Fruit growers, vineyards and municipal contractors have to shred straw, tall grass and light brush on banks and between rows. A tractor is too wide there, and a person walking behind a mower is close to thrown stones. They want a radio-controlled tracked diesel mulcher, sold by farm-machinery dealers. One person should be able to unload it, drive it from a safe distance and service it with ordinary spanners. It must also drive out of a shed or off a trailer with the engine off.

It works in dust and rain, and in grass and old wire that wind round anything that turns. If the radio link is lost, or someone presses the stop button on the machine, travel and engine must both stop.

The dealers already service one small diesel, the air-cooled 192F, so that engine is fixed. The maker is a small sheet-metal and welding shop. It can't pay for dies or press tools for this product, and it has no hydraulics fitter.

| Target or limit | Value |
|---|---|
| Yearly volume | 300 |
| Cutting width | 1,000 mm |
| Cutting height, set by hand | 20 to 200 mm |
| Travel speed on level grass | 5 km/h |
| Climb | 15 degrees |
| Radio range | 200 m |
| Length x width x height | at most 1,800 x 1,400 x 1,000 mm |
| Mass | at most 420 kg |
| Engine | 12 hp at 3,600 rpm; keyed shaft 25 x 72 mm; four M10 feet, 130 mm apart along the shaft and 300 mm across it |
| Cost to make, with bought parts | at most 5,000 euros |

# The design

**What the slope and the head ask for**

The design mass is 347 kg. Plate and reducers tend to grow, so I size the drives for 378 kg, or 3,708 N. With rolling resistance at a tenth of the weight, a 15 degree climb takes 3,708 x (sin 15 + 0.1 cos 15) = 1,318 N, or 659 N a side. The head's weight turns about its pivot with an estimated 550 N m, still to be weighed.

**Moving with the engine off**

1. *Electric tracks.* A hydrostatic drive would suit the slope, but it stands still with the engine off and needs a hydraulics fitter. I use one 24 V, 1,000 W brushless motor a side on a bought 30:1 worm reducer, with a spring-applied brake. Two 12 V, 20 Ah batteries in series hold 480 Wh. A 28 V, 70 A alternator, belt-driven by the engine, recharges them.

2. *Torque.* A ten-tooth sprocket on 60 mm pitch moves the track 600 mm a turn, an effective radius of 95.5 mm. The climb takes 659 N x 0.0955 m = 63 N m. The motor gives 3.18 N m x 30 x 0.78 = 74 N m continuously, and 120 N m at peak.

3. *Structure behind the sprocket.* The sprocket's middle stands 119 mm outside the reducer's flange. At peak, 1,257 N x 0.119 m = 150 N m, about 0.7 kN on each of four M10 bolts before track tension. That tension must still be worked out, and the whole load set against what the reducer's output bearings may carry. The flange seats on a 5 mm doubler behind the 4 mm side, welded to floor and walls.

4. *Tracks.* Each bought 150 mm rubber track runs on three rollers and an idler. A screw slides the idler's fork through 60 mm. The wheels are sand-cast iron, which needs patterns and core boxes but no dies.

**One bed for engine and head**

5. *Where the engine sits.* It is 537 mm tall over its feet. On top of the battery box, at 510 mm, it would pass the 1,000 mm height limit. In the chassis ahead of the box it fits, but the head rocks through 17 degrees and the belt centres would change by 61 mm. So engine, alternator and head share one bed, which rocks on two pivots. Batteries and gearmotors at the rear help to balance the head.

6. *Bed rails.* These are 60 x 40 x 3 mm tube in S355. The jack stands 40 mm left of centre, so the left rail takes 62% of the moment: 340 N m / 8.2 cm3 = 41 MPa at the pivot hole.

7. *Height by hand.* Setting by hand, as the brief asks, saves an actuator and its wiring. A scissor jack presses the bed's tail down, 415 mm behind the pivot, with 1.3 to 1.4 kN over its range, against its 500 kg rating. Its Tr12 x 2 thread has a 3.3 degree lead and locks itself. The whole range takes 48 turns with a 17 mm spanner.

**Getting power to the end of the rotor**

8. *Two belt stages.* A belt down through the middle of the hood would leave an uncut strip wider than its 63 mm pulley. So three B-section belts run forward to a cross shaft, and three more run down outside the right end plate.

9. *Clutch.* A hand lever pulls an idler into the first belts through a spring: 85 N + 10.5 mm x 20 N/mm = 295 N. With the lever forward, the arm drops, and a keeper lifts the slack belts off the engine pulley.

10. *Rotor.* Pulleys of 125 and 140 mm datum diameter give 3,600 x 125 / 140, about 3,200 rpm, or 50 m/s at the 150 mm tip radius. The 38 blades swing in 19 pairs, so they fold back from stones. A pair pulls outward with about 0.24 kg x 0.106 m x (335 rad/s)2 = 2.9 kN. In one row that would add up to 54 kN on one side, so neighbouring pairs stand 100 to 165 degrees apart and largely cancel out.

11. *Wound grass.* A fixed ring reaches 10 mm into each end of the drum and covers the shaft there.

**Making 300 a year without dies**

- Chassis, hood, guards and box: laser-cut sheet and plate, folded where a bend saves a seam, then welded and painted.
- Bed, cage and push rail: sawn or bent stock tube.
- Rollers, idlers and pulleys: sand-cast iron, turned.
- Sprocket hubs, cross shaft and wheel spacers: turned C45. Rotor stubs: turned S355, because they are welded in. Sprockets: laser-cut C45.
- Blades: 4 mm wear steel of 450 HB, cut, bent and ground.
- Bought: engine, gearmotors, tracks, jack, alternator, bearings, belts, batteries, drivers, radio, fittings, and pivot screws turned to drawing.

**Leads that cross a moving joint**

- Starter, earth and fuel-valve leads hang in a loop between box and engine. The charging lead runs under the bed in clips.
- The clutch sheath bows out and straightens as the head rises. Its spare length at the highest cut is small and must be tested.
- Two fans draw filtered air in at the front of the box, over batteries and gearmotors and out through the floor.
- The aerial stands outside the steel.
- The stop button, the key or a lost radio link drops the main contactor and the fuel relay. The brakes close and the fuel valve shuts.

**Assembly**

1. Weld and coat chassis, bed with hood, rotor, lid and guards.
2. Press bearings and spacers into the wheels; fit wheels, gearmotors, sprockets and tracks.
3. Balance the welded rotor, hang the blades and lift it into the end plates from below.
4. Fit cross shaft, alternator, clutch, engine, belts and guards on the bed.
5. Pin the bed into the chassis and fit the jack.
6. Fit panel parts, batteries, fans, the wired tray and the lid; put the fuses in last.

**Service**

- The fuses lie right under the lid.
- Engine feet sit in slots with 6 mm of shift each way, to take up belt tolerance.
- The rotor comes out downward through 46 mm slots, with its slot covers on it, once skids, side guard, belts, pulley and bearings are off.

**Check against the brief**

- Cutting width 1,000 mm: met. Pairs set 52.7 mm apart sweep 18 x 52.7 + 53 = 1,002 mm, between end plates 1,031 mm apart. With the plates only 1,000 mm apart, the pairs would stand at 51 mm and sweep 971 mm.
- Cutting height: met, 18 to 201 mm under the corners of the blades.
- 5 km/h: missed on grass. The motors reach 140 rpm x 0.6 m = 84 m/min, or 5.0 km/h, only running light on 28 V. Level grass takes 18 N m a side and leaves a little less. Eleven-tooth sprockets must make it 140 x 0.66 = 92 m/min, or 5.5 km/h light; the idler loses about 10 mm of travel, so check that the track still goes on. They also reach about 10 mm lower and no longer lift over the track beam on their way to the hub, so the beam's notch must be worked out with them.
- 15 degrees: open. Ten teeth need 63 N m against 74, but eleven need 659 x 0.105 = 69, too close while the rolling resistance is a guess. A long climb must show whether the motors bear it. Grip is to be tested.
- Travel with the engine off: met by the layout; distance on one charge to be tested. One person can thus unload it by radio, to be tried on a trailer's ramps.
- Radio range 200 m: to be tested.
- Thrown stones: open. No curtain hangs from the hood, whose front lip stands 270 mm over the ground as drawn, and the clutch lever is worked at the machine. Chain curtains must close the hood front and rear; then the throw is to be tested, also toward the lever.
- Stopping on a lost link or the button: provided for, to be tested. The rotor has no brake. Stalling the engine stops it through the belts; declutched, it coasts for an estimated half minute. That can take a hand off, so a spring must brake the cross shaft whenever the clutch lever is forward; the handbook must still warn of the run-down.
- Dust, rain and wound grass: provided for with sealed bearings, filtered air, a foam seal under the lid and the rotor's rings; to be tested. The 45 mm sprocket hubs still turn bare beside the reducers' seals and need fixed rings too.
- Ordinary spanners: missed in part. The pivot screws and the screws of the tray, the top panel, the fans' filter frame, the lid's handle and stay, the earth lead and the surge suppressor have hexagon heads, because socket heads would need keys. The bearings' grub screws still need a hexagon key, and the electrics, the throttle and the lid's hinges and latches a cross-head screwdriver. Will the buyer accept a key for the grub screws and a screwdriver?
- Size: met, 1,604 x 1,235 x 901 mm against 1,800 x 1,400 x 1,000.
- Mass, at most 420 kg: met at 347 kg, and still met at 378 kg. The first machine must be weighed.
- Engine: met. Shaft and feet fit as given.
- 300 a year: open. No part that the shop makes needs a die of its own, but its hours for each machine must be worked out.
- Cost: not costed. The hand jack, stock tube, laser-cut plate and bought drives serve it. All parts and labour must be priced against the 5,000 euros before release.

**Next**

The model below lacks the brake, the larger sprockets, the curtains and the hub rings; all four points hold up its release.

1. Work out the brake's spring, draw it and time the rotor's stop.
2. Redraw sprockets and track beams; fit the tracks; measure swath and speed on grass, and the motors' heat on a 15 degree climb.
3. Ask the buyer about the key and the screwdriver.
4. Draw curtains and hub rings; add up cost and shop hours.

design.py (build123d, millimetres) builds the pieces and their assembly, and ends with product, the parts list, where each made piece names the folder of its shop programs. Its other words: bodies: what moves as one, the first standing still; joins: how the copies of a body hold; joints: a tree, each at 0 in the pose drawn; stops: copies that meet at the end of a range; loops: pins that close a linkage; couples: gears, screws, belts and cables; followers: pushed along until they touch; springs: their two ends; cables: drawn only; order: each copy with the way it comes from, and how far; show: about six seconds of the product at work; pushed: stays until it is moved on; yearly: how many are made in a year; spec: the ratings, loads, sizes and flows of such a product; drives: what moves each axis. Part 1 of 5:

FILE: design.py
"""Radio-controlled tracked diesel mulcher, 1,000 mm. +x is the machine's right, +y forward, z up."""
import math
from functools import cache

from build123d import *


SIDES = (-1, 1)  # left, right
LOW = (Align.CENTER, Align.CENTER, Align.MIN)


def polar(centre, radius, angle):
    return (centre[0] + radius * math.cos(math.radians(angle)), centre[1] + radius * math.sin(math.radians(angle)))


def bearing_to(a, b):
    return math.degrees(math.atan2(b[1] - a[1], b[0] - a[0]))


def square(centre, across_u, across_v):
    return [(centre[0] + i * across_u / 2, centre[1] + j * across_v / 2) for j in SIDES for i in SIDES]


# Pairs of numbers are (y, z) in the side view unless their name says otherwise.

# Tub, fenders and cage
TUB_X, TUB_T, TUB_BOTTOM, TUB_SEAM, TUB_FRONT = 278, 4, 175, 758, 1035
TUB_IN = TUB_X - TUB_T
FENDER_Z, FENDER_X, FENDER_CORNER, FENDER_R = 413, 380, 928, 60
FENDER_SLOTS_XY = [(318, 175), (318, 245)]
CAGE_D, CAGE_WALL, CAGE_R, CAGE_X, CAGE_Y, CAGE_Z = 32, 2, 80, 356, 630, 885
CAGE_SPAN, CAGE_LEAN, CAGE_BARS = 568, 4, (505, 775)
CROSS_TUBE, TUBE, TUBE_WALL, TUBE_R = 50, 40, 3, 5
GUSSETS_Y, GUSSET_H, SHELF_X = (215, 421), 110, 336
TOW_LUGS_X, TOW_LUG_T, TOW_EYE, TOW_LUG_R, TOW_HOLE = (-180, -128, 120, 172), 8, (56, 135), 30, 14

# Rear box, electrics tray and lid
BOX_L, BOX_TOP, BOX_T = 246, 510, 3
PANEL_Y, PANEL_Z, PANEL_HOLE = {"socket": 185, "display": 133, "stop": 86, "key": 42}, 471, 22.5  # 22 mm panel standard
SOCKET_FLANGE_SCREWS, KEY_EYE, KEY_RING_D, KEY_HANG = 34, 31, 23, -55
SOUNDER, SOUNDER_SCREWS = (112, 458), 72
VENT_D, VENT_PITCH, VENT_FIELDS_XZ = 5, 10, [((76, 466), 13, 5), ((-76, 466), 13, 5), ((-200, 466), 5, 5), ((106, 411), 7, 6)]  # middle, columns, rows
VENT_SCREWS_XZ = [(i * 152, 458) for i in (-1, 0, 1)] + [(s * 152, 425) for s in SIDES]
# Two fans draw filtered air through the front wall; it passes the batteries first, then the gearmotors, and leaves through the floor.
FAN, FAN_SCREWS, FAN_Z, FANS_X, VENT_FILTER, FILTER_MAT = (120, 25), 105, 432, (-66, 66), (328, 124, 10), (136, 116, 6)
AIR_SLOT, INLETS_X, INLETS_Z = 6, [(-72, 110), (32, 44)], range(384, 421, 12)  # middle and length, under the jack's bracket
OUTLET_L, OUTLETS_XY = 110, [(s * 195, y) for s in SIDES for y in range(105, 226, 24)]
GROMMET_HOLE, GLAND_D, GLAND_XZ = 30, 32, (-215, 368)
TRAY_T, SKIRT_Z, SKIRT_PLAY, TRAY_SCREWS_XZ = 2, 490, 1, [(-220, 499), (220, 499)]
TRAY_REAR, TRAY_FRONT = -SKIRT_PLAY, BOX_L + SKIRT_PLAY  # outside its walls, inside its skirts
TRAY_Y, SKIRTS_Y = ((TRAY_REAR + t, TRAY_FRONT - t) for t in (TRAY_T, -TRAY_T))
LID_T, LID_TOP, LID_RIDGE, LID_EAVE, LID_LIP, LID_GAP, LID_OPEN = 1.5, 597, 115, 565, 16, 0.5, 90
LIP_STEP, HINGE_BLOCK = 4, (14, 8)  # the lid's lips lap over the tray's walls all round
LID_X, LID_REAR, LID_FRONT = TUB_X + 1, TRAY_REAR - LIP_STEP, TRAY_FRONT + HINGE_BLOCK[1]
LID_ROOF = [(LID_FRONT, LID_TOP - LID_LIP), (LID_FRONT, LID_TOP), (LID_RIDGE, LID_TOP), (LID_REAR, LID_EAVE), (LID_REAR, LID_EAVE - LID_LIP)]
LID_SLOPE = bearing_to(LID_ROOF[3], LID_ROOF[2])
SEAL_W, SEAL_T, SEAL_SQUEEZE = 10, 5, 1.5
RIM_Z, RIM_REAR = LID_TOP - LID_T - SEAL_T + SEAL_SQUEEZE, LID_EAVE - 4  # the tray's walls end in the seal
HINGE_X, HINGE_L, HINGE_D, HINGE_LEAF, HINGE_T, HINGE_HOLES = 170, 50, 5, 13, 1.2, (30, 8.5)
HINGE = (LID_FRONT + HINGE_D / 2, LID_TOP - LID_LIP - LID_GAP / 2)
HINGE_SCREWS_XZ = [p for s in SIDES for p in square((s * HINGE_X, HINGE[1]), HINGE_HOLES[0], 2 * HINGE_HOLES[1])]
LID_NUTS_XZ = [p for p in HINGE_SCREWS_XZ if p[1] > HINGE[1]]
STAY_X, STAY_W, STAY_T, STAY_PLAY, STAY_LUG_T, STAY_Z, STAY_ENTRY = 256, 18, 3, 0.5, 4, 574, 4.5
STAY_PIVOT, STAY_PIN = (207, STAY_Z), (165, STAY_Z)
STAY_SHUT, STAY_OPEN = (math.dist(STAY_PIN, polar(HINGE, math.dist(HINGE, STAY_PIVOT), bearing_to(HINGE, STAY_PIVOT) - a)) for a in (0, LID_OPEN))
HANDLE_W, HANDLE_H, HANDLE_D, HANDLE_FOOT = 100, 28, 8, polar(LID_ROOF[3], 24, LID_SLOPE)
LATCH_X, LATCH_Z, LATCH_REACH, LATCH_WIRE, LATCH_W = 200, 535, 18, 2, 18
LATCH_PIVOT, BAIL_PIVOT, LATCH_SCREW = LIP_STEP + 6, (-5, LIP_STEP + 4.4), (-18, 10)
LATCH_SCREWS_XZ = [(s * LATCH_X + i * LATCH_SCREW[1], LATCH_Z + LATCH_SCREW[0]) for s in SIDES for i in SIDES]

# Electrics
BATTERY, BATTERY_R, BATTERIES_X, BATTERY_Y, BATTERY_POST = (77, 181, 167), 4, (-80, 0, 80), 114, (24, -76)  # 12 V 20 Ah block, sold to +-2 mm
PAN, PAN_T, BATTERY_BAND = (243, 188, 14), 1.5, (10, 1.5)  # outside; a band of foam round each block takes up its tolerance
BATTERY_Z = TUB_BOTTOM + BOX_T + PAN_T
BATTERY_TOP = BATTERY_Z + BATTERY[2]
PAD_Y, CLAMP_BOLT_Y, CLAMP_W, CLAMP_T, BATTERY_PAD = 135, 216, 36, 6, (200, 36, 7)  # 10 mm foam, squeezed by 30%; the clamp ends 70 mm short of the posts
CLAMP_Z = BATTERY_TOP + BATTERY_PAD[2]
SUPPRESSOR, SUPPRESSOR_Z, SUPPRESSOR_SCREWS, EARTH_XZ = (60, 30, 16), 292, 40, (256, 460)
TRAY_Z = BOX_TOP + TRAY_T
DRIVER, DRIVERS_XY, DRIVER_SCREWS = (130, 90, 42), [(-128, 182), (128, 182)], (144, 70)
BOARD, BOARD_XY, BOARD_SCREWS, BOARD_T, STANDOFF_H = (130, 80), (-110, 66), (120, 70), 1.6, 8
RECEIVER, RECEIVER_XY, RECEIVER_SCREWS = (46, 28, 15), (-222, 24), 58
AERIAL_XZ, AERIAL_L, AERIAL_STEM = (-100, 564), 30, 9  # outside the steel, on the tray's front wall
CONTACTOR, CONTACTOR_XY, CONTACTOR_SCREWS = (52, 44, 36), (0, 96), 66
RELAY, RELAYS_XY, RELAY_SCREWS = (28, 28, 25), [(72, 98), (112, 98)], 40  # start, fuel
FUSE_BLOCK, FUSE_XY, FUSE_SCREWS = (150, 30, 36), (235, 98), 162  # on the tray, right under the lid
FUSE_WAYS_Y = {"main out": 32, "main in": 50, "starter in": 66, "socket": 80, "starter out": 96, "alternator": 112, "relays": 126, "board": 138}
TRAY_GROMMETS_XY = [(-244, 208), (244, 208), (0, 165), (168, 60), (-248, 70), (168, 102)]  # motors, minus and signals, batteries, panel, engine
PLUGS_XY = {  # keyed headers on the board
    **{name: (44 - 17 * i, 31) for i, name in enumerate(("supply", "contactor", "right brake", "sounder", "engine", "left brake"))},
    **{name: (x, -31) for name, x in (("receiver", 42), ("right driver", 22), ("left driver", 5), ("display", -10), ("stop", -25), ("key", -42))},
    "fans": (-56, 0),
}

# Tracks
TRACK_X, TRACK_W, TRACK_PITCH, TRACK_LINKS = 388, 150, 60, 38
TRACK_BAND, TRACK_CORD, LUG_H, HORN_H, WINDOW = 15, 13, 15, 24, (36, 20)
ROLLER_R, IDLER_R, WHEEL_W, WHEEL_HUB_R, WHEEL_BORE = 67, 95, 110, 30, 38
ROLLERS = [(159 + i * 263, LUG_H + TRACK_BAND + ROLLER_R) for i in range(3)]
IDLER = (875, LUG_H + TRACK_BAND + IDLER_R)
SPROCKET, SPROCKET_TEETH, SPROCKET_SEAT, SPROCKET_TIP, SPROCKET_T = (116, 266), 10, 82.5, 103, 12
GULLET_R, GULLET_AT, SPROCKET_PHASE, SPROCKET_PCD = 25, 106, 140, 74
HUB_X, HUB_D, HUB_L, HUB_FLANGE, HUB_FLANGE_T, HUB_SPIGOT = 335, 45, 35, 96, 12, 45
HUB_END = HUB_L + HUB_FLANGE_T + SPROCKET_T
BEAM_W, BEAM_T, BEAM_R, BEAM_TOP, BEAM_BOTTOM = 140, 5, 5, 177, 67
BEAM_REAR, BEAM_HEEL, BEAM_FRONT, BEAM_NOTCHES, NOTCH_W = 88, 146, 928, (215, 742), 70  # the tracks' horns pass through the notches
AXLE_D, AXLE_L, AXLE_HOLE = 20, 190, 20.5  # its plain shank reaches both flanges
SPACER_D, SPACER_BORE, SPACER_SEAT, SPACER_STEM, SPACER_PLAY = 31, 20.25, 25.01, 24.8, 0.3
FORK_W, FORK_Y, FORK_BOTTOM, FORK_TAIL, FORK_TRAVEL = 129, (760, 905), 100, (530, 120), (-35, 25)
FORK_TOP = BEAM_TOP - BEAM_T - 0.5
TENSION_Z, FIXED_LUG_Y, FORK_LUG_Y, TENSION_LUG = 210, 503, 570, (30, 12)
B6005, B6201 = (25, 47, 12, 32), (12, 32, 10, 18.4)  # bore, outside, width, inner ring
SEAT_FIT, SEAT_FLOAT = 0.015, 0.4
DOUBLER_T, DOUBLER_TOP = 5, 345
REDUCER_X, REDUCER_CASE, REDUCER_FLANGE, REDUCER_PCD, REDUCER_SNOUT = TUB_IN - DOUBLER_T, (174, 144, 100), (142, 16), 150, 63  # size 063 worm reducer
REDUCER_MID, WORM_OFFSET, WORM_R, REDUCER_RATIO, OUTPUT_D = -89, 63, 10, 30, 25
MOTOR_FOOT, MOTOR_L, MOTOR_W, BRAKE_R, BRAKE_L = 84, 126, 94, 42, 28
KEY_W, KEY_H, KEY_L, KEY_SEAT, KEY_ROOM = 8, 7, 40, 4, 3.3  # DIN 6885 A 8 x 7 x 40

# Rocking bed and jack
PIVOT, LIFT = (700, 250), (-4, 13)  # 20 to 200 mm cutting height
RAIL_X, RAIL_H, RAIL_REAR, BED_T, FRONT_BAR_H = 170, 60, 262, 6, 20
BED_Z = PIVOT[1] + RAIL_H / 2 + BED_T
BOSS_D, BOSS_L, BUSH, BUSH_FLANGE, PIVOT_LUG_T, PIVOT_GAP = 30, 49, (20, 23, 15), 1.5, 8, 53
JACK_X, JACK_Y, JACK_ARM, JACK_PINS, JACK_NECK, JACK_LEAD = -40, 285, 130, 14, 24, 2  # the fine lead locks itself, greased and shaken
BRACKET_Z, BRACKET_W, BRACKET_L, BRACKET_T = 432, 210, 74, 6
CHEEK_RIB = 10
CLEVIS_W, CLEVIS_D, CLEVIS_T, CLEVIS_EYE, CLEVIS_BOLTS = 96, 36, 4, 22, 54
JACK_TOP, JACK_FOOT = BRACKET_Z - CLEVIS_EYE, PIVOT[1] - RAIL_H / 2 + CLEVIS_EYE
JACK_Z = (JACK_TOP + JACK_FOOT) / 2
JACK_RISE = JACK_TOP - JACK_NECK - JACK_Z
JACK_SPAN = JACK_PINS + math.sqrt(JACK_ARM**2 - JACK_RISE**2)
JACK_ANGLE = math.degrees(math.asin(JACK_RISE / JACK_ARM))
# The bed's rails land on the front bar at the lowest cut and on the rear cross tube at the highest.
DOWN, UP = (math.radians(a) for a in LIFT)
FRONT_BAR_Y = TUB_FRONT - 5 - TUBE / 2
FRONT_BAR_Z = PIVOT[1] + (math.sin(DOWN) * (FRONT_BAR_Y + TUBE / 2 - TUBE_R - PIVOT[0]) - RAIL_H / 2 - TUBE_R) / math.cos(DOWN) + TUBE_R - FRONT_BAR_H / 2
REAR_TUBE_Y = PIVOT[0] + (math.cos(UP) * (TUB_BOTTOM - TUBE_R - PIVOT[1]) + RAIL_H / 2 + TUBE_R) / math.sin(UP) - TUBE_R + CROSS_TUBE / 2

# Engine and belt drives
CRANK, CRANK_D, CRANK_SHOULDER, CRANK_L = (620, 443), 25, 80, 72  # the 192F's keyed shaft
ENGINE_BOLTS_XY, ENGINE_FOOT_T, ENGINE_SHIFT = square((-35, CRANK[0]), 130, 300), 14, 6  # slots take up the belts' tolerance
COUNTER, ROTOR, SHAFT_D, SHAFT_BAR = (1108, 502), (1319, 213), 30, 32
ALTERNATOR, ALTERNATOR_X, ALTERNATOR_PULLEY = (965, 395), 55, 76
ALTERNATOR_PIVOT, ALTERNATOR_EAR, STRAP_FOOT = (965, 310), polar(ALTERNATOR, 80, 75), (1092, 345)
CLIP_X, CLIPS_Y, CLIP_ARM, CLIP_HIGH, CLIP_LEGS = -80, (495, 800), 14, 6.8, 2.2  # P-clips for the charging cable under the bed
SECTION_B, SECTION_AVX = (17, 11, 14.5, 34), (12.7, 10, 13.8, 36)  # ISO 4183 B and ISO 2790 AV 13: top width, belt height, groove depth, groove angle
GROOVE_PITCH, GROOVE_EDGE = 19, 12.5
PULLEY_D, ENGINE_PULLEY_D, PULLEY_WALL, PULLEY_NOSE, PULLEY_WEB, PULLEY_RIM = 147, 132, 11, 6, 12, 20
PULLEY_BORE, HUB_GAP = CRANK_D, 2  # each hub is clamped against a shoulder of its own, clear of the bearing
PULLEY_W = 2 * GROOVE_EDGE + 2 * GROOVE_PITCH
GROOVES = [GROOVE_EDGE + i * GROOVE_PITCH for i in range(3)]
UCF_SIDE, UCF_BOLTS, UCF_FLANGE, UCF_H, UCF_BOSS = 108, 83, 14, 40, 74  # UCF206
UPRIGHT_X, UPRIGHT_TOP, COUNTER_TUBE = 230, 560, (55, 3)
PULLEY_X = UPRIGHT_X - UCF_H - PULLEY_NOSE - PULLEY_W  # left face of the main belts' pulleys
ENGINE_PULLEY_W, CHARGE_BELT_X = PULLEY_X + PULLEY_W - CRANK_SHOULDER, 92
JOCKEY_D, JOCKEY_W, JOCKEY_HUB_R, JOCKEY_RIM, JOCKEY_WEB, JOCKEY_SPACER = 125, 65, 24, 7.5, 8, (18, 6)  # as large as the engine pulley's datum
# The clutch is drawn engaged: the cable pulls the arm through a spring, which sets the belts' tension. Let go, the arm drops and leaves 39 mm of slack,
# which the keeper's two pins push back off the engine pulley.
CLUTCH_PIVOT, CLUTCH_ARM, CLUTCH_ANGLE, CLUTCH_ARM_T, CLUTCH_SWING = (760, 330), 140, 52, 8, 32
CLUTCH_JOCKEY, CLUTCH_TAIL = polar(CLUTCH_PIVOT, CLUTCH_ARM, CLUTCH_ANGLE), polar(CLUTCH_PIVOT, 38, 90 + CLUTCH_SWING / 2)
JOCKEY_X = PULLEY_X + (PULLEY_W - JOCKEY_W) / 2
CLUTCH_X = JOCKEY_X + JOCKEY_W + JOCKEY_SPACER[1]
CLUTCH_BOSS_X, TAIL_X = CLUTCH_X + CLUTCH_ARM_T + 5 - BOSS_L / 2, CLUTCH_X + CLUTCH_ARM_T / 2
SPRING_D, SPRING_WIRE, SPRING_COILS, SPRING_L, SPRING_EYE = 22, 3.2, 8, 74, 6.5
SPRING_FREE = 63.5  # over its hooks; 20 N/mm, and 85 N wound in, give 295 N as fitted
CABLE_POSTS_Y, CABLE_EYE_Y, CABLE_ROD = (520, 655), CLUTCH_TAIL[0] - SPRING_L, (6, 68)
ADJUSTER_STEM, ADJUSTER_OUT = 24, 9  # each end of the sheath can be set 6 mm either way
KEEPER_D, KEEPER_R, KEEPER_X, KEEPER_PINS = 6, 9, 213, [(643, 374.5), (690, 525)]
KEEPER_FOOT_Y, KEEPER_FOOT_W, KEEPER_POST_T, KEEPER_POST_TOP = 618, 44, 4, (665, 440)
SIDE_JOCKEY, SIDE_JOCKEY_SLOT, ADJUSTER_LUG_Y, ADJUSTER_L = (1188, 330), (1138, 1205), 1105, 120  # slid back, it frees 39 mm of belt

# Guards
GUARD_T, GUARD_R, GUARD_REAR_R, GUARD_X, SIDE_GUARD_X = 1.5, 90, 77, (102, 228), 648.5
TAB, TAB_T, TAB_HOLE = (30, 30), 3, 17
LEG_Y, LEG_W, LEG_T, LEG_TOP, LEG_TOE = 675, 50, 5, 385, 264
LEG_BOLTS_XY = [(LEG_TOE - 12, LEG_Y + s * 14) for s in SIDES]
KEEPER_BOLTS_XY = [(LEG_TOE - 16, KEEPER_FOOT_Y + s * 12) for s in SIDES]
COVER_X, COVER_R, COVER_T, COVER_SCREWS_X = (-125, 36), 98, 2.5, (-105, 16)

# Head
HEAD_W, PLATE_T, HOOD_T, HOOD_TOP, HOOD_REAR = 1031, 6, 2.5, 422, 1112
HEAD_X = HEAD_W / 2 + PLATE_T
HOOD = [(1578, 272), (1540, 283), (1476, 378), (1398, HOOD_TOP), (1194, HOOD_TOP), (HOOD_REAR, 334), (HOOD_REAR, 168)]
HEAD_TUBE = (HOOD_REAR - TUBE / 2, PIVOT[1] + (RAIL_H + TUBE) / 2)
PLATE_REAR = [(1180, 112), (1108, 156), (1108, 274), (1068, 274), (1068, 312), (1052, 312), (1052, 393)]
PLATE_CROWN = [(1113, 393), (1135, 415), (1175, 435), (1370, 435)]
PLATE_TOWER = [(1046, 440), (1046, UPRIGHT_TOP), (1166, UPRIGHT_TOP), (1166, 508), (1215, 504), (1236, 435), (1370, 435)]
PLATE_BROW, PLATE_NOSE, PLATE_CHIN = (1480, 388), [(1548, 287), (1579, 277), (1562, 240), (1537, 218), (1523, 185)], [(1440, 92), (1235, 76)]
PLATE_BOTTOM, ROTOR_SLOT = 61, 46
PANEL, PANEL_MID, PANEL_H, PANEL_FLANGE, PANEL_T = (850, 112), 1318, 18, 18, 1.5
PANEL_SCREWS_XY = [(-405 + i * 270, PANEL_MID + s * (PANEL[1] / 2 + 10)) for s in SIDES for i in range(4)]
SKID_W, SKID_T, SKID_R, SKID_CENTRE, SKID_ARC, SKID_TAIL = 100, 4, 275, (1315, 323), (-108, -8), 112
SKID_BOLTS, SKID_TAB_T = [(1506, 199), (1423, 120), (1195, 135)], 5
RAIL_D, RAIL_WALL, RAIL_R, PUSH_Y, PUSH_TOP, PUSH_BARS, PUSH_BAR_D = 25, 2, 60, 1478, 641, (529, 422), 22
SOCKET, SOCKET_L, SOCKET_ANGLE, SOCKET_SCREWS, RAIL_KNEE, RAIL_LEG = (32, 3), 66, 60, (16, 50), 378, 86
PUSH_X, SOCKET_FOOT = HEAD_X + SOCKET[0] / 2, polar((PUSH_Y, RAIL_KNEE), -RAIL_LEG, SOCKET_ANGLE)
SIDE_PULLEY_X = HEAD_X + UCF_H + PULLEY_NOSE + PULLEY_W  # outer face
BELT_LINE = bearing_to(COUNTER, ROTOR)
SIDE_TABS = [(polar(polar(COUNTER, 235, BELT_LINE), GUARD_R, BELT_LINE + 90), BELT_LINE + 90), (polar(polar(COUNTER, 335, BELT_LINE), GUARD_R, BELT_LINE - 90), BELT_LINE - 90), (polar(polar(COUNTER, 85, BELT_LINE), GUARD_R, BELT_LINE - 90), BELT_LINE - 90)]

# Rotor
DRUM_D, DRUM_WALL, DRUM_L, DISC_T = 88.9, 4, 1021, 10
DISCS_X = (DRUM_L / 2 - 14, DRUM_L / 2 - 118)  # two discs carry each stub
SLOT_COVER_T, WRAP_RING = 2, (76.1, 2.9, 13)  # the ring stands still inside the drum's end, and keeps grass and wire off the stub
STATIONS, STATION_PITCH, PIN_R, TIP_R = 19, 52.7, 68, 150  # the blades sweep 1,002 mm
# From the middle outward, alike on both halves. Neighbours pull against each other: no couple is left, and at speed the drum bows less than 0.01 mm.
STATION_ANGLES = (225, 85, 335, 170, 275, 140, 25, 285, 30, 180)
PLUG_WELD_D, PLUG_WELD_ANGLE = 10, STATION_ANGLES[7] + 90
PLUG_WELDS = [DRUM_L / 2 + s * (DISCS_X[1] - DISC_T / 2) for s in SIDES]
LUG_T, LUG_R, BLADE_BUSH = 6, 16, (16, 12.2, 10)
BLADE_T, BLADE_R, BLADE_BEND, BLADE_SHANK, BLADE_W, BLADE_LEG, BLADE_BEVEL, BLADE_HOLE = 4, 12, 35, 36, 50, 40, 30, 16.6
BLADE_STEM = TIP_R - PIN_R - BLADE_LEG * math.cos(math.radians(BLADE_BEND))  # from the pivot to the bend

# Hand controls
HOUSING_X, HOUSING_Y, HOUSING_TOP, HOUSING_T = 358, (105, 277), 508, 3
LEVER, LEVER_LEAN, LEVER_SWING, LEVER_D, LEVER_ROD, LEVER_T, LEVER_EAR = (200, 438), 41, 50, 12, (42, 215), 8, (60, 41)
LEVER_BOSS, FRICTION_D, FRICTION_T, PRESSURE_T, DISC_SPRING_H, CLUTCH_CABLE_Z = 10, 40, 2, 3, 1.8, 478  # 14 N m of friction against the cable's 7
LEVER_X = HOUSING_X - HOUSING_T - LEVER_BOSS - FRICTION_T - LEVER_T / 2
PRESSURE_X, WIRE_X = LEVER_X - LEVER_T / 2 - FRICTION_T - PRESSURE_T, LEVER_X - 6
WIRE_MOUTH = (HOUSING_Y[1] + ADJUSTER_OUT - ADJUSTER_STEM, CLUTCH_CABLE_Z)
THROTTLE, THROTTLE_X, THROTTLE_SPAN, THROTTLE_SCREWS = (128, 468), 385, (105, 172), [(158, 444), (158, 492)]

# Across flats, head height, nut height and lock nut height of hexagon fasteners
HEX = {5: (8, 3.5, 4.7, 6.2), 6: (10, 4, 5.2, 7), 8: (13, 5.3, 6.8, 9.2), 10: (16, 6.4, 8.4, 11.4), 12: (18, 7.5, 10.8, 14.4), 16: (24, 10, 14.8, 19.7), 20: (30, 12.5, 18, 24)}
FLANGED = {8: (13, 8.1, 18, 1.2), 10: (15, 10, 21.8, 1.5), 12: (18, 12, 26, 1.8)}  # DIN 6921 heads and DIN 6923 nuts, which bridge slots: flats, height, flange and its edge
CLINCH = {3: (4.2, 6.3, 1.5), 4: (5.4, 7.9, 2), 5: (6.4, 8.7, 2), 6: (8.7, 11, 4)}  # self-clinching nuts: hole, body and height
RIVET_NUT_HOLE, RIVET_NUT_HEAD = 9, 1.5  # M6
CAST_R = 4
CLEAR = {3: 3.4, 4: 4.5, 5: 5.5, 6: 6.6, 8: 9, 10: 11, 12: 13}


# ---------------------------------------------------------------- sketches and places


def across(x, yz=(0, 0), side=1, turn=0):
    """A piece's z runs across the machine toward that side, its y up."""
    return Plane((x, *yz), x_dir=(0, side, 0), z_dir=(side, 0, 0)).location * Rot(0, 0, turn)


def upright(y, xz=(0, 0), way=-1):
    """A piece's z points backward (or forward), its y up."""
    return Plane((xz[0], y, xz[1]), x_dir=(-way, 0, 0), z_dir=(0, way, 0)).location


def facing(point, way):
    return Plane(point, z_dir=way).location


def folded(points, thickness, radius, plane=Plane.XY):
    """Section of a folded sheet: one face runs through the points, the metal lies to its left."""
    ways = [bearing_to(a, b) for a, b in zip(points, points[1:])]
    with BuildSketch(plane) as section:
        with BuildLine():
            ends = []
            for depth in (0, thickness):
                here = first = polar(points[0], depth, ways[0] + 90)
                for corner, a, b in zip(points[1:], ways, ways[1:]):
                    turn = (b - a + 180) % 360 - 180
                    hand = math.copysign(1, turn)
                    r = radius + thickness * (turn > 0)
                    centre = polar(polar(corner, -r * math.tan(math.radians(abs(turn) / 2)), a), hand * r, a + 90)
                    arc = [polar(centre, hand * r - depth, a - 90 + f * turn) for f in (0, 0.5, 1)]
                    Line(here, arc[0])
                    ThreePointArc(*arc)
                    here = arc[2]
                last = polar(points[-1], depth, ways[-1] + 90)
                Line(here, last)
                ends.append((first, last))
            for a, b in zip(*ends):
                Line(a, b)
        make_face()
    return section.sketch


def wraps(wheels):
    """For a band run anticlockwise round wheels (centre, radius; negative on its back): where it meets and leaves each."""
    leave = [bearing_to(a, b) - math.degrees(math.acos((ra - rb) / math.dist(a, b))) for (a, ra), (b, rb) in zip(wheels, wheels[1:] + wheels[:1])]
    return [(c, r, a, (b - a) % 360 - 360 * (r < 0)) for (c, r), a, b in zip(wheels, leave[-1:] + leave, leave)]


def band_line(wheels, out=0):
    runs = [[polar(c, r + out, a + f * turn) for f in (0, 0.5, 1)] for c, r, a, turn in wraps(wheels)]
    with BuildLine() as line:
        for arc, after in zip(runs, runs[1:] + runs[:1]):
            ThreePointArc(*arc)
            Line(arc[2], after[0])
    return line.wire()


def drop(a, ra, b, rb):
    """Outline round two circles."""
    return Face(band_line([(a, ra), (b, rb)]))


def turned(profile, filleted=()):
    """Half section from its (r, z) corners; the inside corners of castings get a fillet."""
    with BuildSketch(Plane.XZ) as half:
        Polygon(*profile, align=None)
        if filleted:
            fillet([v for v in half.vertices() if any(math.dist((v.X, v.Y), p) < 0.01 for p in filleted)], CAST_R)
    return half.sketch


def ring(outside, bore, length, edge=0):
    with BuildPart() as part:
        with BuildSketch():
            Circle(outside / 2)
            Circle(bore / 2, mode=Mode.SUBTRACT)
        extrude(amount=length)
        if edge:
            chamfer(part.edges().filter_by(GeomType.CIRCLE), edge)
    return part.part


def plate(outline, thickness, holes=(), corner=0):
    """A flat plate from its corners and its (centre, diameter) holes."""
    with BuildPart() as part:
        with BuildSketch() as face:
            Polygon(*outline, align=None)
            if corner:
                fillet(face.vertices(), corner)
            for centre, d in holes:
                with Locations(centre):
                    Circle(d / 2, mode=Mode.SUBTRACT)
        extrude(amount=thickness)
    return part.part


def oblong(u0, u1, v0, v1):
    return [(u0, v0), (u1, v0), (u1, v1), (u0, v1)]


def lug(foot, eye, radius, hole, thickness, base):
    """An eye on a foot that is 2 x foot wide, at height base."""
    with BuildPart() as part:
        with BuildSketch():
            corners = [(eye[0] + s * foot, base) for s in SIDES]
            up = math.copysign(1, eye[1] - base)
            touch = [polar(eye, radius, bearing_to(eye, c) + s * up * math.degrees(math.acos(radius / math.dist(eye, c)))) for s, c in zip(SIDES, corners)]
            with BuildLine():
                Polyline(touch[0], *corners, touch[1])
                ThreePointArc(touch[1], (eye[0], eye[1] + up * radius), touch[0])
            make_face()
            with Locations(eye):
                Circle(hole / 2, mode=Mode.SUBTRACT)
        extrude(amount=thickness)
    return part.part


def box_section(width, height):
    with BuildSketch() as section:
        RectangleRounded(width, height, TUBE_R)
        RectangleRounded(width - 2 * TUBE_WALL, height - 2 * TUBE_WALL, TUBE_R - TUBE_WALL, mode=Mode.SUBTRACT)
    return section.sketch


def bent_tube(points, d, wall, radius):
    with BuildPart() as part:
        with BuildLine() as path:
            FilletPolyline(*points, radius=radius)
        with BuildSketch(Plane(points[0], z_dir=Vector(points[1]) - Vector(points[0]))):
            Circle(d / 2)
            if wall:
                Circle(d / 2 - wall, mode=Mode.SUBTRACT)
        sweep(path=path.wire())
    return part.part


def coped_tube(d, wall, span, mate, length):
    """Along x, notched at both ends for upright tubes that stand span apart."""
    with BuildPart() as part:
        with BuildSketch(Plane.YZ):
            Circle(d / 2)
            Circle(d / 2 - wall, mode=Mode.SUBTRACT)
        extrude(amount=length / 2, both=True)
        with GridLocations(span, 0, 2, 1):
            Hole(mate / 2)
    return part.part


# ---------------------------------------------------------------- chassis

SIDE_OUTLINE = [(0, TUB_BOTTOM), (TUB_SEAM, TUB_BOTTOM), (TUB_SEAM, FENDER_Z), (BOX_L, FENDER_Z), (BOX_L, BOX_TOP), (0, BOX_TOP)]
REDUCER_BOLTS = [polar(SPROCKET, REDUCER_PCD / 2, 45 + 90 * i) for i in range(4)]
REDUCER_HOLES = [(SPROCKET, REDUCER_SNOUT + 0.5), *[(p, CLEAR[10]) for p in REDUCER_BOLTS]]
SOCKET_HOLES = [(PANEL_Y["socket"] + s * SOCKET_FLANGE_SCREWS / 2, PANEL_Z) for s in SIDES]
SOUNDER_HOLES = [polar(SOUNDER, s * SOUNDER_SCREWS / 2, 135) for s in SIDES]
WALL_SCREWS_XZ = [(s * SUPPRESSOR_SCREWS / 2, SUPPRESSOR_Z) for s in SIDES] + [EARTH_XZ]


def make_left_side():
    return plate(SIDE_OUTLINE, TUB_T, REDUCER_HOLES + [((y, PANEL_Z), PANEL_HOLE) for y in PANEL_Y.values()] + [(p, 3) for p in SOCKET_HOLES])


def make_right_side():
    with BuildPart() as part:
        add(plate(SIDE_OUTLINE, TUB_T, REDUCER_HOLES + [(p, CLEAR[4]) for p in SOUNDER_HOLES] + [(SOUNDER, 6)]))
        with BuildSketch():  # the sounder's grille
            for r in (10, 18.5, 27):
                gap = math.degrees(4.5 / r)
                for quarter in range(0, 360, 90):
                    SlotArc(Edge.make_three_point_arc(*[polar(SOUNDER, r, quarter + a) for a in (gap, 45, 90 - gap)]), 4)
        extrude(amount=TUB_T, mode=Mode.SUBTRACT)
    return part.part


def make_side_doubler():  # carries the sprocket's moment into floor and walls
    floor, relief = TUB_BOTTOM + BOX_T, 2 * BOX_T
    return plate([(BOX_T + relief, floor), (BOX_L - BOX_T, floor), (BOX_L - BOX_T, DOUBLER_TOP), (BOX_T, DOUBLER_TOP), (BOX_T, floor + relief)], DOUBLER_T, REDUCER_HOLES)


def make_tub_nose():
    return plate(oblong(TUB_SEAM, TUB_FRONT, TUB_BOTTOM, FENDER_Z), TUB_T)


def make_fender():
    with BuildPart() as part:
        with BuildSketch() as face:
            Polygon((TUB_X, 0), (FENDER_X, 0), (FENDER_X, FENDER_CORNER), (TUB_X + 5, TUB_FRONT), (TUB_X, TUB_FRONT), align=None)
            fillet(face.vertices().group_by(Axis.X)[-1].sort_by(Axis.Y)[0], FENDER_R)
            with Locations(*[(CAGE_X, CAGE_Y + s * CAGE_SPAN / 2) for s in SIDES]):
                Circle(CAGE_D / 2 + 0.3, mode=Mode.SUBTRACT)
            with Locations(*FENDER_SLOTS_XY):
                SlotOverall(20, 9, mode=Mode.SUBTRACT)
        extrude(amount=TUB_T / 2, both=True)
    return part.part


def make_box_shell():
    with BuildPart() as part:
        extrude(folded([(0, BOX_TOP), (0, TUB_BOTTOM), (BOX_L - BOX_T, TUB_BOTTOM)], BOX_T, BOX_T, Plane.YZ), amount=TUB_IN, both=True)
        with BuildSketch(Plane.XZ):
            with Locations(*TRAY_SCREWS_XZ):
                Circle(CLINCH[6][0] / 2)
            with Locations(*WALL_SCREWS_XZ):
                Circle(CLEAR[5] / 2)
        extrude(amount=-BOX_T, mode=Mode.SUBTRACT)
        with BuildSketch(Plane.XY.offset(TUB_BOTTOM)):
            with Locations((0, CLAMP_BOLT_Y)):
                Circle(CLEAR[6] / 2)
            with Locations(*OUTLETS_XY):
                SlotOverall(OUTLET_L, AIR_SLOT)
        extrude(amount=BOX_T, mode=Mode.SUBTRACT)
    return part.part


def make_box_front():
    with BuildPart() as part:
        add(plate(oblong(-TUB_IN, TUB_IN, TUB_BOTTOM, BOX_TOP), BOX_T, [(GLAND_XZ, GLAND_D + 0.3), *[(p, CLINCH[6][0]) for p in TRAY_SCREWS_XZ], *[(p, CLEAR[5]) for p in VENT_SCREWS_XZ]]))
        with BuildSketch():
            for centre, columns, rows in VENT_FIELDS_XZ:
                with Locations(centre), GridLocations(VENT_PITCH, VENT_PITCH, columns, rows):
                    Circle(VENT_D / 2)
            for x, length in INLETS_X:
                with Locations(*[(x, z) for z in INLETS_Z]):
                    SlotOverall(length, AIR_SLOT)
            with Locations((0, CLAMP_Z + CLAMP_T / 2 + 0.5)):  # the battery clamp's tongue rests in it
                Rectangle(CLAMP_W + 1, CLAMP_T + 1)
        extrude(amount=BOX_T, mode=Mode.SUBTRACT)
    return part.part


def make_cross_tube():
    with BuildPart() as part:
        extrude(box_section(CROSS_TUBE, CROSS_TUBE), amount=TRACK_X - BEAM_W / 2, both=True)
    return part.part


def make_front_bar():
    with BuildPart() as part:
        extrude(box_section(TUBE, FRONT_BAR_H), amount=TUB_IN, both=True)
    return part.part


def make_beam_shelf():
    return plate(oblong(0, SHELF_X - TUB_X, GUSSETS_Y[0] - 8, PIVOT[0] + CROSS_TUBE / 2), TUB_T)


def make_gusset():
    reach = SHELF_X - TUB_X - 2
    return plate([(0, 0), (reach, 0), (reach, 6), (6, GUSSET_H), (0, GUSSET_H)], TUB_T)


def make_tow_lug():
    return lug(TOW_LUG_R + 1, TOW_EYE, TOW_LUG_R, TOW_HOLE, TOW_LUG_T, TUB_BOTTOM)


def make_tow_bar():
    return plate(oblong(-TOW_LUGS_X[2], TOW_LUGS_X[2], TOW_EYE[1], TUB_BOTTOM), TOW_LUG_T)


def make_pivot_lug():
    return lug(CROSS_TUBE / 2 - TUBE_R, PIVOT, 18, BUSH[0] + 0.3, PIVOT_LUG_T, TUB_BOTTOM)


def make_jack_bracket():
    return plate(oblong(-BRACKET_W / 2, BRACKET_W / 2, BOX_L, BOX_L + BRACKET_L), BRACKET_T, [((s * CLEVIS_BOLTS / 2, JACK_Y), CLEAR[8]) for s in SIDES])


def make_bracket_cheek():
    front = BOX_L + BRACKET_L
    return plate([(BOX_L, BRACKET_Z), (BOX_L, TUB_BOTTOM), (BOX_L + CHEEK_RIB, TUB_BOTTOM), (BOX_L + CHEEK_RIB, 350), (BOX_L + 20, 385), (front, BRACKET_Z - 22), (front, BRACKET_Z)], BRACKET_T, [((JACK_Y, JACK_TOP), 21)])


CAGE_FOOT = FENDER_Z - TUB_T / 2
CAGE_TOP = CAGE_SPAN / 2 - (CAGE_Z - CAGE_FOOT) * math.tan(math.radians(CAGE_LEAN))
HOOP_PATH = [(0, -CAGE_SPAN / 2, CAGE_FOOT), (0, -CAGE_TOP, CAGE_Z), (0, CAGE_TOP, CAGE_Z), (0, CAGE_SPAN / 2, CAGE_FOOT)]
CAGE_COPE = (CAGE_D, CAGE_WALL, 2 * CAGE_X, CAGE_D + 0.25, 2 * CAGE_X - 14)
PUSH_COPE = (PUSH_BAR_D, RAIL_WALL, 2 * PUSH_X, RAIL_D + 0.25, 2 * PUSH_X - 20)


def make_cage_hoop():
    return bent_tube(HOOP_PATH, CAGE_D, CAGE_WALL, CAGE_R)


def make_cage_bar():
    return coped_tube(*CAGE_COPE)


# ---------------------------------------------------------------- running gear


def make_track_beam():
    half, shoulder = BEAM_W / 2, BEAM_TOP - BEAM_T - BEAM_R
    with BuildPart() as part:
        extrude(folded([(half, BEAM_BOTTOM), (half, BEAM_TOP), (-half, BEAM_TOP), (-half, BEAM_BOTTOM)], BEAM_T, BEAM_R, Plane.XZ), amount=BEAM_FRONT, dir=(0, 1, 0))
        with BuildSketch(Plane.YZ) as side:
            Polygon((BEAM_REAR, BEAM_TOP), (BEAM_REAR, shoulder - 4), (BEAM_HEEL - 6, BEAM_BOTTOM), (BEAM_FRONT, BEAM_BOTTOM), (BEAM_FRONT, BEAM_TOP), align=None)
            fillet(side.vertices().group_by(Axis.Y)[0], 14)
            with Locations(*ROLLERS):
                Circle(AXLE_HOLE / 2, mode=Mode.SUBTRACT)
            with Locations((IDLER[0] + FORK_TRAVEL[0] + (AXLE_HOLE - AXLE_D) / 2 + 60, IDLER[1])):
                SlotCenterToCenter(120, AXLE_HOLE, mode=Mode.SUBTRACT)
        extrude(amount=half, both=True, mode=Mode.INTERSECT)
        with BuildSketch(Plane.XY.offset(BEAM_TOP)):  # room for the sprocket, the idler and the fork's lug
            for y0, y1, width in ((0, BEAM_NOTCHES[0], NOTCH_W), (BEAM_NOTCHES[1], BEAM_FRONT + 50, NOTCH_W), (FORK_LUG_Y + FORK_TRAVEL[0] - 6, FORK_LUG_Y + TENSION_LUG[1] + FORK_TRAVEL[1], TENSION_LUG[0] + 12)):
                with Locations((0, (y0 + y1) / 2)):
                    RectangleRounded(width, y1 - y0, 5)
        extrude(amount=-BEAM_T, mode=Mode.SUBTRACT)
    return part.part


def make_idler_fork():
    half = FORK_W / 2
    with BuildPart() as part:
        extrude(folded([(half, FORK_BOTTOM), (half, FORK_TOP), (-half, FORK_TOP), (-half, FORK_BOTTOM)], BEAM_T, BEAM_R, Plane.XZ.offset(-FORK_TAIL[0])), amount=FORK_Y[1] - FORK_TAIL[0], dir=(0, 1, 0))
        with BuildSketch(Plane.YZ):  # its tail passes over the front roller's axle
            Polygon((FORK_TAIL[0], FORK_BOTTOM), (FORK_Y[0] + 20, FORK_BOTTOM), (FORK_Y[0], FORK_TAIL[1]), FORK_TAIL, align=None)
        extrude(amount=half, both=True, mode=Mode.SUBTRACT)
        with BuildSketch(Plane.XY.offset(FORK_TOP)):
            with Locations((0, IDLER[0])):
                RectangleRounded(36, 2 * IDLER_R - 10, 5)
        extrude(amount=-BEAM_T, mode=Mode.SUBTRACT)
        with Locations(across(0, IDLER)):
            Hole(AXLE_HOLE / 2)
    return part.part


def make_fixed_lug():
    return lug(TENSION_LUG[0] / 2 + 8, (0, TENSION_Z), TENSION_LUG[0] / 2, CLEAR[12], TENSION_LUG[1], BEAM_TOP)


def make_fork_lug():
    return lug(TENSION_LUG[0] / 2 + 0.5, (0, TENSION_Z), TENSION_LUG[0] / 2, 12, TENSION_LUG[1], FORK_TOP)


def bearing_seat(size, end, hole, lead, deeper):
    """(r, z) of a bearing's seat, from its lead-in at the face z = end down to the hole behind it."""
    seat, floor = (size[1] - SEAT_FIT) / 2, end - size[2] - deeper
    return [(seat + lead, end), (seat, end - lead), (seat, floor), (hole / 2, floor)]


WHEEL_SEATS = [bearing_seat(B6005, WHEEL_W / 2, WHEEL_BORE, 0.8, deeper) for deeper in (0, SEAT_FLOAT)]
WHEEL_HOLE = WHEEL_SEATS[0] + [(r, -z) for r, z in WHEEL_SEATS[1][::-1]]
ROLLER_HALF = [(WHEEL_HUB_R, 34), (ROLLER_R, 39.5), (ROLLER_R, 50), (WHEEL_HUB_R + 2, WHEEL_W / 2)]
IDLER_HALF = [(IDLER_R, 12.5), (IDLER_R - 10, 12.5), (IDLER_R - 12, 4), (WHEEL_HUB_R + 2, 4), (WHEEL_HUB_R, WHEEL_W / 2)]
IDLER_WINDOWS, IDLER_WINDOW_AT, IDLER_WINDOW_R = 6, 58, 19


def both_halves(half):
    return [(r, -z) for r, z in half[::-1]] + half


def make_track_roller():
    with BuildPart() as part:
        revolve(turned(both_halves(ROLLER_HALF) + WHEEL_HOLE, both_halves(ROLLER_HALF[:1])), Axis.Z)
    return part.part


def idler_window():
    with BuildPart() as part:
        revolve(turned([(0, -8), (IDLER_WINDOW_R + 0.5, -8), (IDLER_WINDOW_R, 0), (IDLER_WINDOW_R + 0.5, 8), (0, 8)]), Axis.Z)
    return part.part


def make_track_idler():
    with BuildPart() as part:
        revolve(turned(both_halves(IDLER_HALF) + WHEEL_HOLE, both_halves(IDLER_HALF[2:4])), Axis.Z)
        with PolarLocations(IDLER_WINDOW_AT, IDLER_WINDOWS):
            add(idler_window(), mode=Mode.SUBTRACT)
    return part.part


# Sleeves: outside, bore, length
JOCKEY_SLEEVE = (JOCKEY_SPACER[0], 12.2, JOCKEY_W - 2 * B6201[2])
JOCKEY_COLLAR = (JOCKEY_SPACER[0], 12.2, JOCKEY_SPACER[1])
JOCKEY_POST = (28, 12.2, SIDE_PULLEY_X - (PULLEY_W + JOCKEY_W) / 2 - JOCKEY_SPACER[1] - HEAD_X)
PIVOT_BOSS = (BOSS_D, BUSH[1], BOSS_L)
SLEEVE_EDGE = 0.3


ROLLER_SPACER_L, IDLER_SPACER_L = (width / 2 - BEAM_T - SPACER_PLAY for width in (BEAM_W, FORK_W))
SPACER_LEAD = 0.6


def spacer_outline(length):
    """(r, z) from the wheel's middle: stem, bearing seat and flange."""
    e, shoulder, seat = SLEEVE_EDGE, WHEEL_W / 2, WHEEL_W / 2 - B6005[2] - 1
    stem, fit, flange = SPACER_STEM / 2, SPACER_SEAT / 2, SPACER_D / 2
    return [(stem - e, 0), (stem, e), (stem, seat - 1), (fit, seat), (fit, shoulder), (flange, shoulder), (flange, length - e), (flange - e, length)]


def wheel_spacer(length):
    with BuildPart() as part:
        revolve(turned(spacer_outline(length) + bored(SPACER_BORE, length, SPACER_LEAD)), Axis.Z)
    return part.part


def make_roller_spacer():
    return wheel_spacer(ROLLER_SPACER_L)


def make_idler_spacer():
    return wheel_spacer(IDLER_SPACER_L)


SPROCKET_BOLTS = [polar((0, 0), SPROCKET_PCD / 2, 45 + 90 * i) for i in range(4)]


def make_sprocket():
    with BuildPart() as part:
        with BuildSketch() as face:
            Circle(SPROCKET_TIP)
            with PolarLocations(GULLET_AT, SPROCKET_TEETH, start_angle=180 / SPROCKET_TEETH):
                Circle(GULLET_R, mode=Mode.SUBTRACT)
            fillet([v for v in face.vertices() if math.hypot(v.X, v.Y) > SPROCKET_TIP - 1 and abs(v.Y) > 1], 4)
            Circle(HUB_SPIGOT / 2 + 0.3, mode=Mode.SUBTRACT)
            with Locations(*SPROCKET_BOLTS):
                Circle(CLEAR[10] / 2, mode=Mode.SUBTRACT)
            for quarter in range(0, 360, 90):
                SlotArc(Edge.make_three_point_arc(*[polar((0, 0), 59, quarter + a) for a in (-20, 0, 20)]), 15, mode=Mode.SUBTRACT)
        extrude(amount=SPROCKET_T)
    return part.part

def keyway(bore, length):
    with BuildPart() as cut:
        Box(bore / 2 + KEY_ROOM, KEY_W, length, align=(Align.MIN, Align.CENTER, Align.MIN))
    return cut.part


def bored(d, length, edge=0.8):
    """(r, z) of a bore with lead-ins, from its top to z = 0."""
    return [(d / 2 + edge, length), (d / 2, length - edge), (d / 2, edge), (d / 2 + edge, 0)]


HUB_PROFILE = [(HUB_D / 2 - 1, 0), (HUB_D / 2, 1), (HUB_D / 2, HUB_L), (HUB_FLANGE / 2 - 1, HUB_L), (HUB_FLANGE / 2, HUB_L + 1), (HUB_FLANGE / 2, HUB_L + HUB_FLANGE_T - 1), (HUB_FLANGE / 2 - 1, HUB_L + HUB_FLANGE_T), (HUB_SPIGOT / 2, HUB_L + HUB_FLANGE_T), (HUB_SPIGOT / 2, HUB_END - 1), (HUB_SPIGOT / 2 - 1, HUB_END)]


def make_sprocket_hub():
    with BuildPart() as part:
        revolve(turned(HUB_PROFILE + bored(OUTPUT_D, HUB_END)), Axis.Z)
        add(keyway(OUTPUT_D, HUB_END), mode=Mode.SUBTRACT)
        with Locations(*SPROCKET_BOLTS):
            Hole(10 / 2)
    return part.part


# ---------------------------------------------------------------- tray, lid and hand controls

DRIVER_HOLES_XY = [p for centre in DRIVERS_XY for p in square(centre, *DRIVER_SCREWS)]
FOOTED_UNITS = [(RECEIVER_XY, RECEIVER_SCREWS, 0), (CONTACTOR_XY, CONTACTOR_SCREWS, 0), (FUSE_XY, FUSE_SCREWS, 90), *[(p, RELAY_SCREWS, 90) for p in RELAYS_XY]]
UNIT_HOLES_XY = DRIVER_HOLES_XY + [polar(centre, s * span / 2, turn) for centre, span, turn in FOOTED_UNITS for s in SIDES]
BOARD_HOLES_XY = square(BOARD_XY, *BOARD_SCREWS)
STANDOFF_D = 4.2


def make_tray():
    rear, front = TRAY_Y
    with BuildPart() as part:
        extrude(folded([(-TUB_X, RIM_Z), (-TUB_X, BOX_TOP), (TUB_X, BOX_TOP), (TUB_X, RIM_Z)], TRAY_T, TRAY_T, Plane.XZ.offset(-rear)), amount=front - rear, dir=(0, 1, 0))
        with BuildSketch(Plane.YZ):
            Polygon((rear, BOX_TOP), (front, BOX_TOP), (front, RIM_Z), (LID_RIDGE + 1, RIM_Z), (rear, RIM_REAR), align=None)
        extrude(amount=TUB_X, both=True, mode=Mode.INTERSECT)
        for spots, d in ((UNIT_HOLES_XY, CLINCH[4][0]), (BOARD_HOLES_XY, STANDOFF_D), (TRAY_GROMMETS_XY, GROMMET_HOLE)):
            with Locations(*[(*p, TRAY_Z) for p in spots]):
                Hole(d / 2, TRAY_T)
    return part.part


def make_tray_back():
    return plate(oblong(-TUB_X, TUB_X, BOX_TOP, RIM_REAR), TRAY_T, [(p, CLINCH[3][0]) for p in LATCH_SCREWS_XZ])


def make_tray_front():
    return plate(oblong(1 - TUB_X, TUB_X - 1, BOX_TOP, RIM_Z), TRAY_T, [(AERIAL_XZ, CLEAR[6])])


def make_tray_skirt():
    return plate(oblong(1 - TUB_X, TUB_X - 1, SKIRT_Z, TRAY_Z), TRAY_T, [(p, CLEAR[6]) for p in TRAY_SCREWS_XZ])


def make_hinge_block():  # sets the fixed leaf out to the lid's lip
    return plate(oblong(-HINGE_L / 2, HINGE_L / 2, -HINGE_BLOCK[0], -LID_GAP / 2), HINGE_BLOCK[1], [((s * HINGE_HOLES[0] / 2, -HINGE_HOLES[1]), 3) for s in SIDES])


HANDLE_PLACE = Pos(0, *HANDLE_FOOT) * Rot(LID_SLOPE, 0, 0)


def make_lid():
    with BuildPart() as part:
        extrude(folded(LID_ROOF, LID_T, LID_T, Plane.YZ), amount=LID_X, both=True)
        with Locations(*[HANDLE_PLACE * Pos(s * HANDLE_W / 2, 0) for s in SIDES]):
            Hole(CLEAR[5] / 2, 2 * LID_T)
        with Locations(*[upright(LID_FRONT, p, 1) for p in LID_NUTS_XZ]):
            Hole(CLINCH[3][0] / 2, LID_T)
    return part.part


def make_lid_end():
    return plate(LID_ROOF + [(LID_RIDGE + 2, LID_TOP - LID_LIP)], LID_T, corner=2 * LID_T)


def make_lid_seal():
    front, under = TRAY_FRONT + 1, LID_TOP - LID_T
    ridge, eave = (LID_RIDGE + LID_T * math.tan(math.radians(LID_SLOPE / 2)), under), polar(polar(LID_ROOF[3], 2.5, LID_SLOPE), LID_T, LID_SLOPE - 90)
    with BuildPart() as part:
        extrude(folded([(front, under), ridge, eave], SEAL_T, 1, Plane.YZ), amount=LID_X, both=True)
        with BuildSketch():
            Polygon(*oblong(SEAL_W - LID_X, LID_X - SEAL_W, eave[0] + SEAL_W, front - SEAL_W), align=None)
        extrude(amount=LID_TOP, mode=Mode.SUBTRACT)
    return part.part


def make_lid_stay():  # it trails along -x from its pivot
    slot = CLEAR[5]
    end, entry = -STAY_OPEN + (slot - 5) / 2, STAY_ENTRY - STAY_SHUT
    with BuildPart() as part:
        with BuildSketch():
            with Locations((end / 2, 0)):
                SlotCenterToCenter(-end + 4, STAY_W)
            Circle(slot / 2, mode=Mode.SUBTRACT)
            with Locations(((end + entry) / 2, 0)):
                SlotCenterToCenter(entry - end, slot, mode=Mode.SUBTRACT)
            with Locations((end, 1.5)):  # this notch drops over the pin and locks the open lid
                SlotCenterToCenter(3, slot, rotation=90, mode=Mode.SUBTRACT)
            with Locations((entry, 0)):  # the pin enters here as the lid is set on; once the hinges are on, it never comes back so far
                Rectangle(slot, STAY_W, align=(Align.CENTER, Align.MAX), mode=Mode.SUBTRACT)
        extrude(amount=STAY_T)
    return part.part


def make_stay_lug():
    return lug(12, STAY_PIVOT, 7, 5, STAY_LUG_T, LID_TOP - LID_T)


def make_stay_post():
    return lug(14, STAY_PIN, 7, 5, STAY_LUG_T, TRAY_Z)


def dished(size, thickness, radius, flange=0):
    """A pan that opens downward from z = height, with notched corners; its long sides may end in flanges."""
    long, wide, high, relief = size[0] / 2, size[1] / 2, size[2], thickness + radius + 1.5
    foot = [(wide + flange, thickness), (wide, thickness)] if flange else [(wide, 0)]
    half = foot + [(wide, high)]
    with BuildPart() as part:
        extrude(folded(half + [(-y, z) for y, z in half[::-1]], thickness, radius, Plane.YZ), amount=long - relief, both=True)
        extrude(folded([(long, 0), (long, high), (-long, high), (-long, 0)], thickness, radius, Plane.XZ), amount=wide - relief, both=True)
    return part.part


def make_battery_pan():
    return dished(PAN, PAN_T, PAN_T)


def make_battery_clamp():
    with BuildPart() as part:
        with BuildSketch():
            with Locations((0, PAD_Y)):
                RectangleRounded(BATTERY_PAD[0] + 8, BATTERY_PAD[1] + 4, 8)
            with Locations((0, BOX_L + 3)):
                RectangleRounded(CLAMP_W, BOX_L + 3 - PAD_Y, 2, align=(Align.CENTER, Align.MAX))
            with Locations((0, CLAMP_BOLT_Y)):
                Circle(CLEAR[6] / 2, mode=Mode.SUBTRACT)
        extrude(amount=CLAMP_T)
    return part.part


def make_control_board():
    return plate(oblong(-BOARD[0] / 2, BOARD[0] / 2, -BOARD[1] / 2, BOARD[1] / 2), BOARD_T, [(p, 3.2) for p in square((0, 0), *BOARD_SCREWS)])


def make_lever_housing():
    rear, front = HOUSING_Y
    relief = 2 * HOUSING_T + 3
    back, ahead = math.radians(LEVER_LEAN), math.radians(LEVER_LEAN - LEVER_SWING)
    gate = (LEVER[0] - (HOUSING_TOP - LEVER[1]) * math.tan(back) - LEVER_D / 2 / math.cos(back), LEVER[0] - (HOUSING_TOP - LEVER[1]) * math.tan(ahead) + LEVER_D / 2 / math.cos(ahead))
    with BuildPart() as part:
        extrude(folded([(HOUSING_X, FENDER_Z), (HOUSING_X, HOUSING_TOP), (TUB_X, HOUSING_TOP)], HOUSING_T, HOUSING_T, Plane.XZ.offset(-rear)), amount=front - rear - relief, dir=(0, 1, 0))
        extrude(folded([(front, FENDER_Z), (front, HOUSING_TOP), (front - relief, HOUSING_TOP)], HOUSING_T, HOUSING_T, Plane.YZ.offset(TUB_X)), amount=HOUSING_X - TUB_X - relief, dir=(1, 0, 0))
        with Locations((HOUSING_X, front, FENDER_Z)):  # below their bends the two walls meet for a corner weld
            for dx, dy, size in ((0, -HOUSING_T - 0.5, (HOUSING_T, relief)), (-HOUSING_T - 0.5, 0, (relief, HOUSING_T))):
                with Locations((dx, dy)):
                    Box(*size, HOUSING_TOP - FENDER_Z - relief, align=(Align.MAX, Align.MAX, Align.MIN))
        with BuildSketch(Plane.XY.offset(HOUSING_TOP)):  # the gate's ends stop the lever
            Polygon(*oblong(LEVER_X - LEVER_D / 2 - 0.5, LEVER_X + LEVER_D / 2 + 0.5, *gate), align=None)
        extrude(amount=-HOUSING_T, mode=Mode.SUBTRACT)
        with Locations(across(HOUSING_X, LEVER)):
            Hole(CLEAR[10] / 2, HOUSING_T)
        with Locations(upright(front, (WIRE_X, CLUTCH_CABLE_Z), 1)):
            Hole(CLEAR[6] / 2, HOUSING_T)
    return part.part


def make_lever_boss():
    return ring(FRICTION_D, CLEAR[10], LEVER_BOSS)


def make_pressure_plate():  # its foot on the fender keeps it, the spring and the nut from turning
    return lug(FRICTION_D / 2 + 2, LEVER, FRICTION_D / 2, 10.5, PRESSURE_T, FENDER_Z + 0.8)


def make_throttle_bracket():
    with BuildPart() as part:
        extrude(folded([(HOUSING_X, THROTTLE_SPAN[0]), (THROTTLE_X, THROTTLE_SPAN[0]), (THROTTLE_X, THROTTLE_SPAN[1]), (HOUSING_X, THROTTLE_SPAN[1])], HOUSING_T, HOUSING_T, Plane.XY.offset(THROTTLE[1])), amount=33, both=True)
        with Locations(*[across(THROTTLE_X, p) for p in THROTTLE_SCREWS]):
            Hole(CLINCH[4][0] / 2, HOUSING_T)
    return part.part


def make_lever_hub():
    with BuildPart() as part:
        with BuildSketch():
            add(drop((0, 0), FRICTION_D / 2, (LEVER_ROD[0], 0), 15))
            add(drop((0, 0), 17, polar((0, 0), *LEVER_EAR), 9))
            Circle(10.4 / 2, mode=Mode.SUBTRACT)
            with Locations(polar((0, 0), *LEVER_EAR)):
                Circle(3, mode=Mode.SUBTRACT)
            with Locations((LEVER_ROD[0], 0)):
                Rectangle(20, LEVER_D, align=(Align.MIN, Align.CENTER), mode=Mode.SUBTRACT)
        extrude(amount=LEVER_T / 2, both=True)
    return part.part


def make_lever_rod():
    with BuildPart() as part:
        Cylinder(LEVER_D / 2, LEVER_ROD[1] - LEVER_ROD[0], align=LOW)
    return part.part


# ---------------------------------------------------------------- bed and belt drives


def make_bed_rail():
    with BuildPart() as part:
        extrude(box_section(TUBE, RAIL_H), amount=HOOD_REAR - RAIL_REAR)
        with Locations(across(0, (0, PIVOT[0] - RAIL_REAR))):
            Hole(BOSS_D / 2)
    return part.part


def make_pivot_boss():
    return ring(*PIVOT_BOSS, SLEEVE_EDGE)


def make_tail_plate():
    half = RAIL_X + TUBE / 2 - TUBE_R
    return plate(oblong(-half, half, RAIL_REAR, 2 * JACK_Y - RAIL_REAR + 30), 10, [((JACK_X + s * CLEVIS_BOLTS / 2, JACK_Y), CLEAR[8]) for s in SIDES])


HOOD_FOOT_XY = (sum(GUARD_X) / 2, COUNTER[0] + GUARD_R + TAB_HOLE)
BED_OUTLINE_XY = [(-180, 445), (180, 445), (222, 500), (222, 560), (LEG_TOE, 585), (LEG_TOE, 710), (222, 790), (212, 1000), (20, 1000), (-20, 820), (-180, 820)]


def make_bed_plate():
    with BuildPart() as part:
        add(plate(BED_OUTLINE_XY, BED_T, [(p, 6) for p in LEG_BOLTS_XY + KEEPER_BOLTS_XY + [(CLIP_X - CLIP_ARM, y) for y in CLIPS_Y]], corner=8))
        with BuildSketch():
            with Locations((0, CRANK[0])):
                RectangleRounded(220, 220, 30)
            with Locations(*ENGINE_BOLTS_XY):
                SlotCenterToCenter(2 * ENGINE_SHIFT, CLEAR[10], rotation=90)
        extrude(amount=BED_T, mode=Mode.SUBTRACT)
    return part.part


def make_jack_clevis():
    half, leg = CLEVIS_W / 2, CLEVIS_EYE + 12
    with BuildPart() as part:
        extrude(folded([(-half, leg), (-half, 0), (half, 0), (half, leg)], CLEVIS_T, CLEVIS_T, Plane.XZ), amount=CLEVIS_D / 2, both=True)
        with Locations(across(0, (0, CLEVIS_EYE))):
            Hole(10.5 / 2)
        with GridLocations(CLEVIS_BOLTS, 0, 2, 1):
            Hole(CLEAR[8] / 2)
    return part.part


def make_alternator_lug():
    return lug(24, ALTERNATOR_PIVOT, 15, CLEAR[10], PLATE_T, BED_Z)
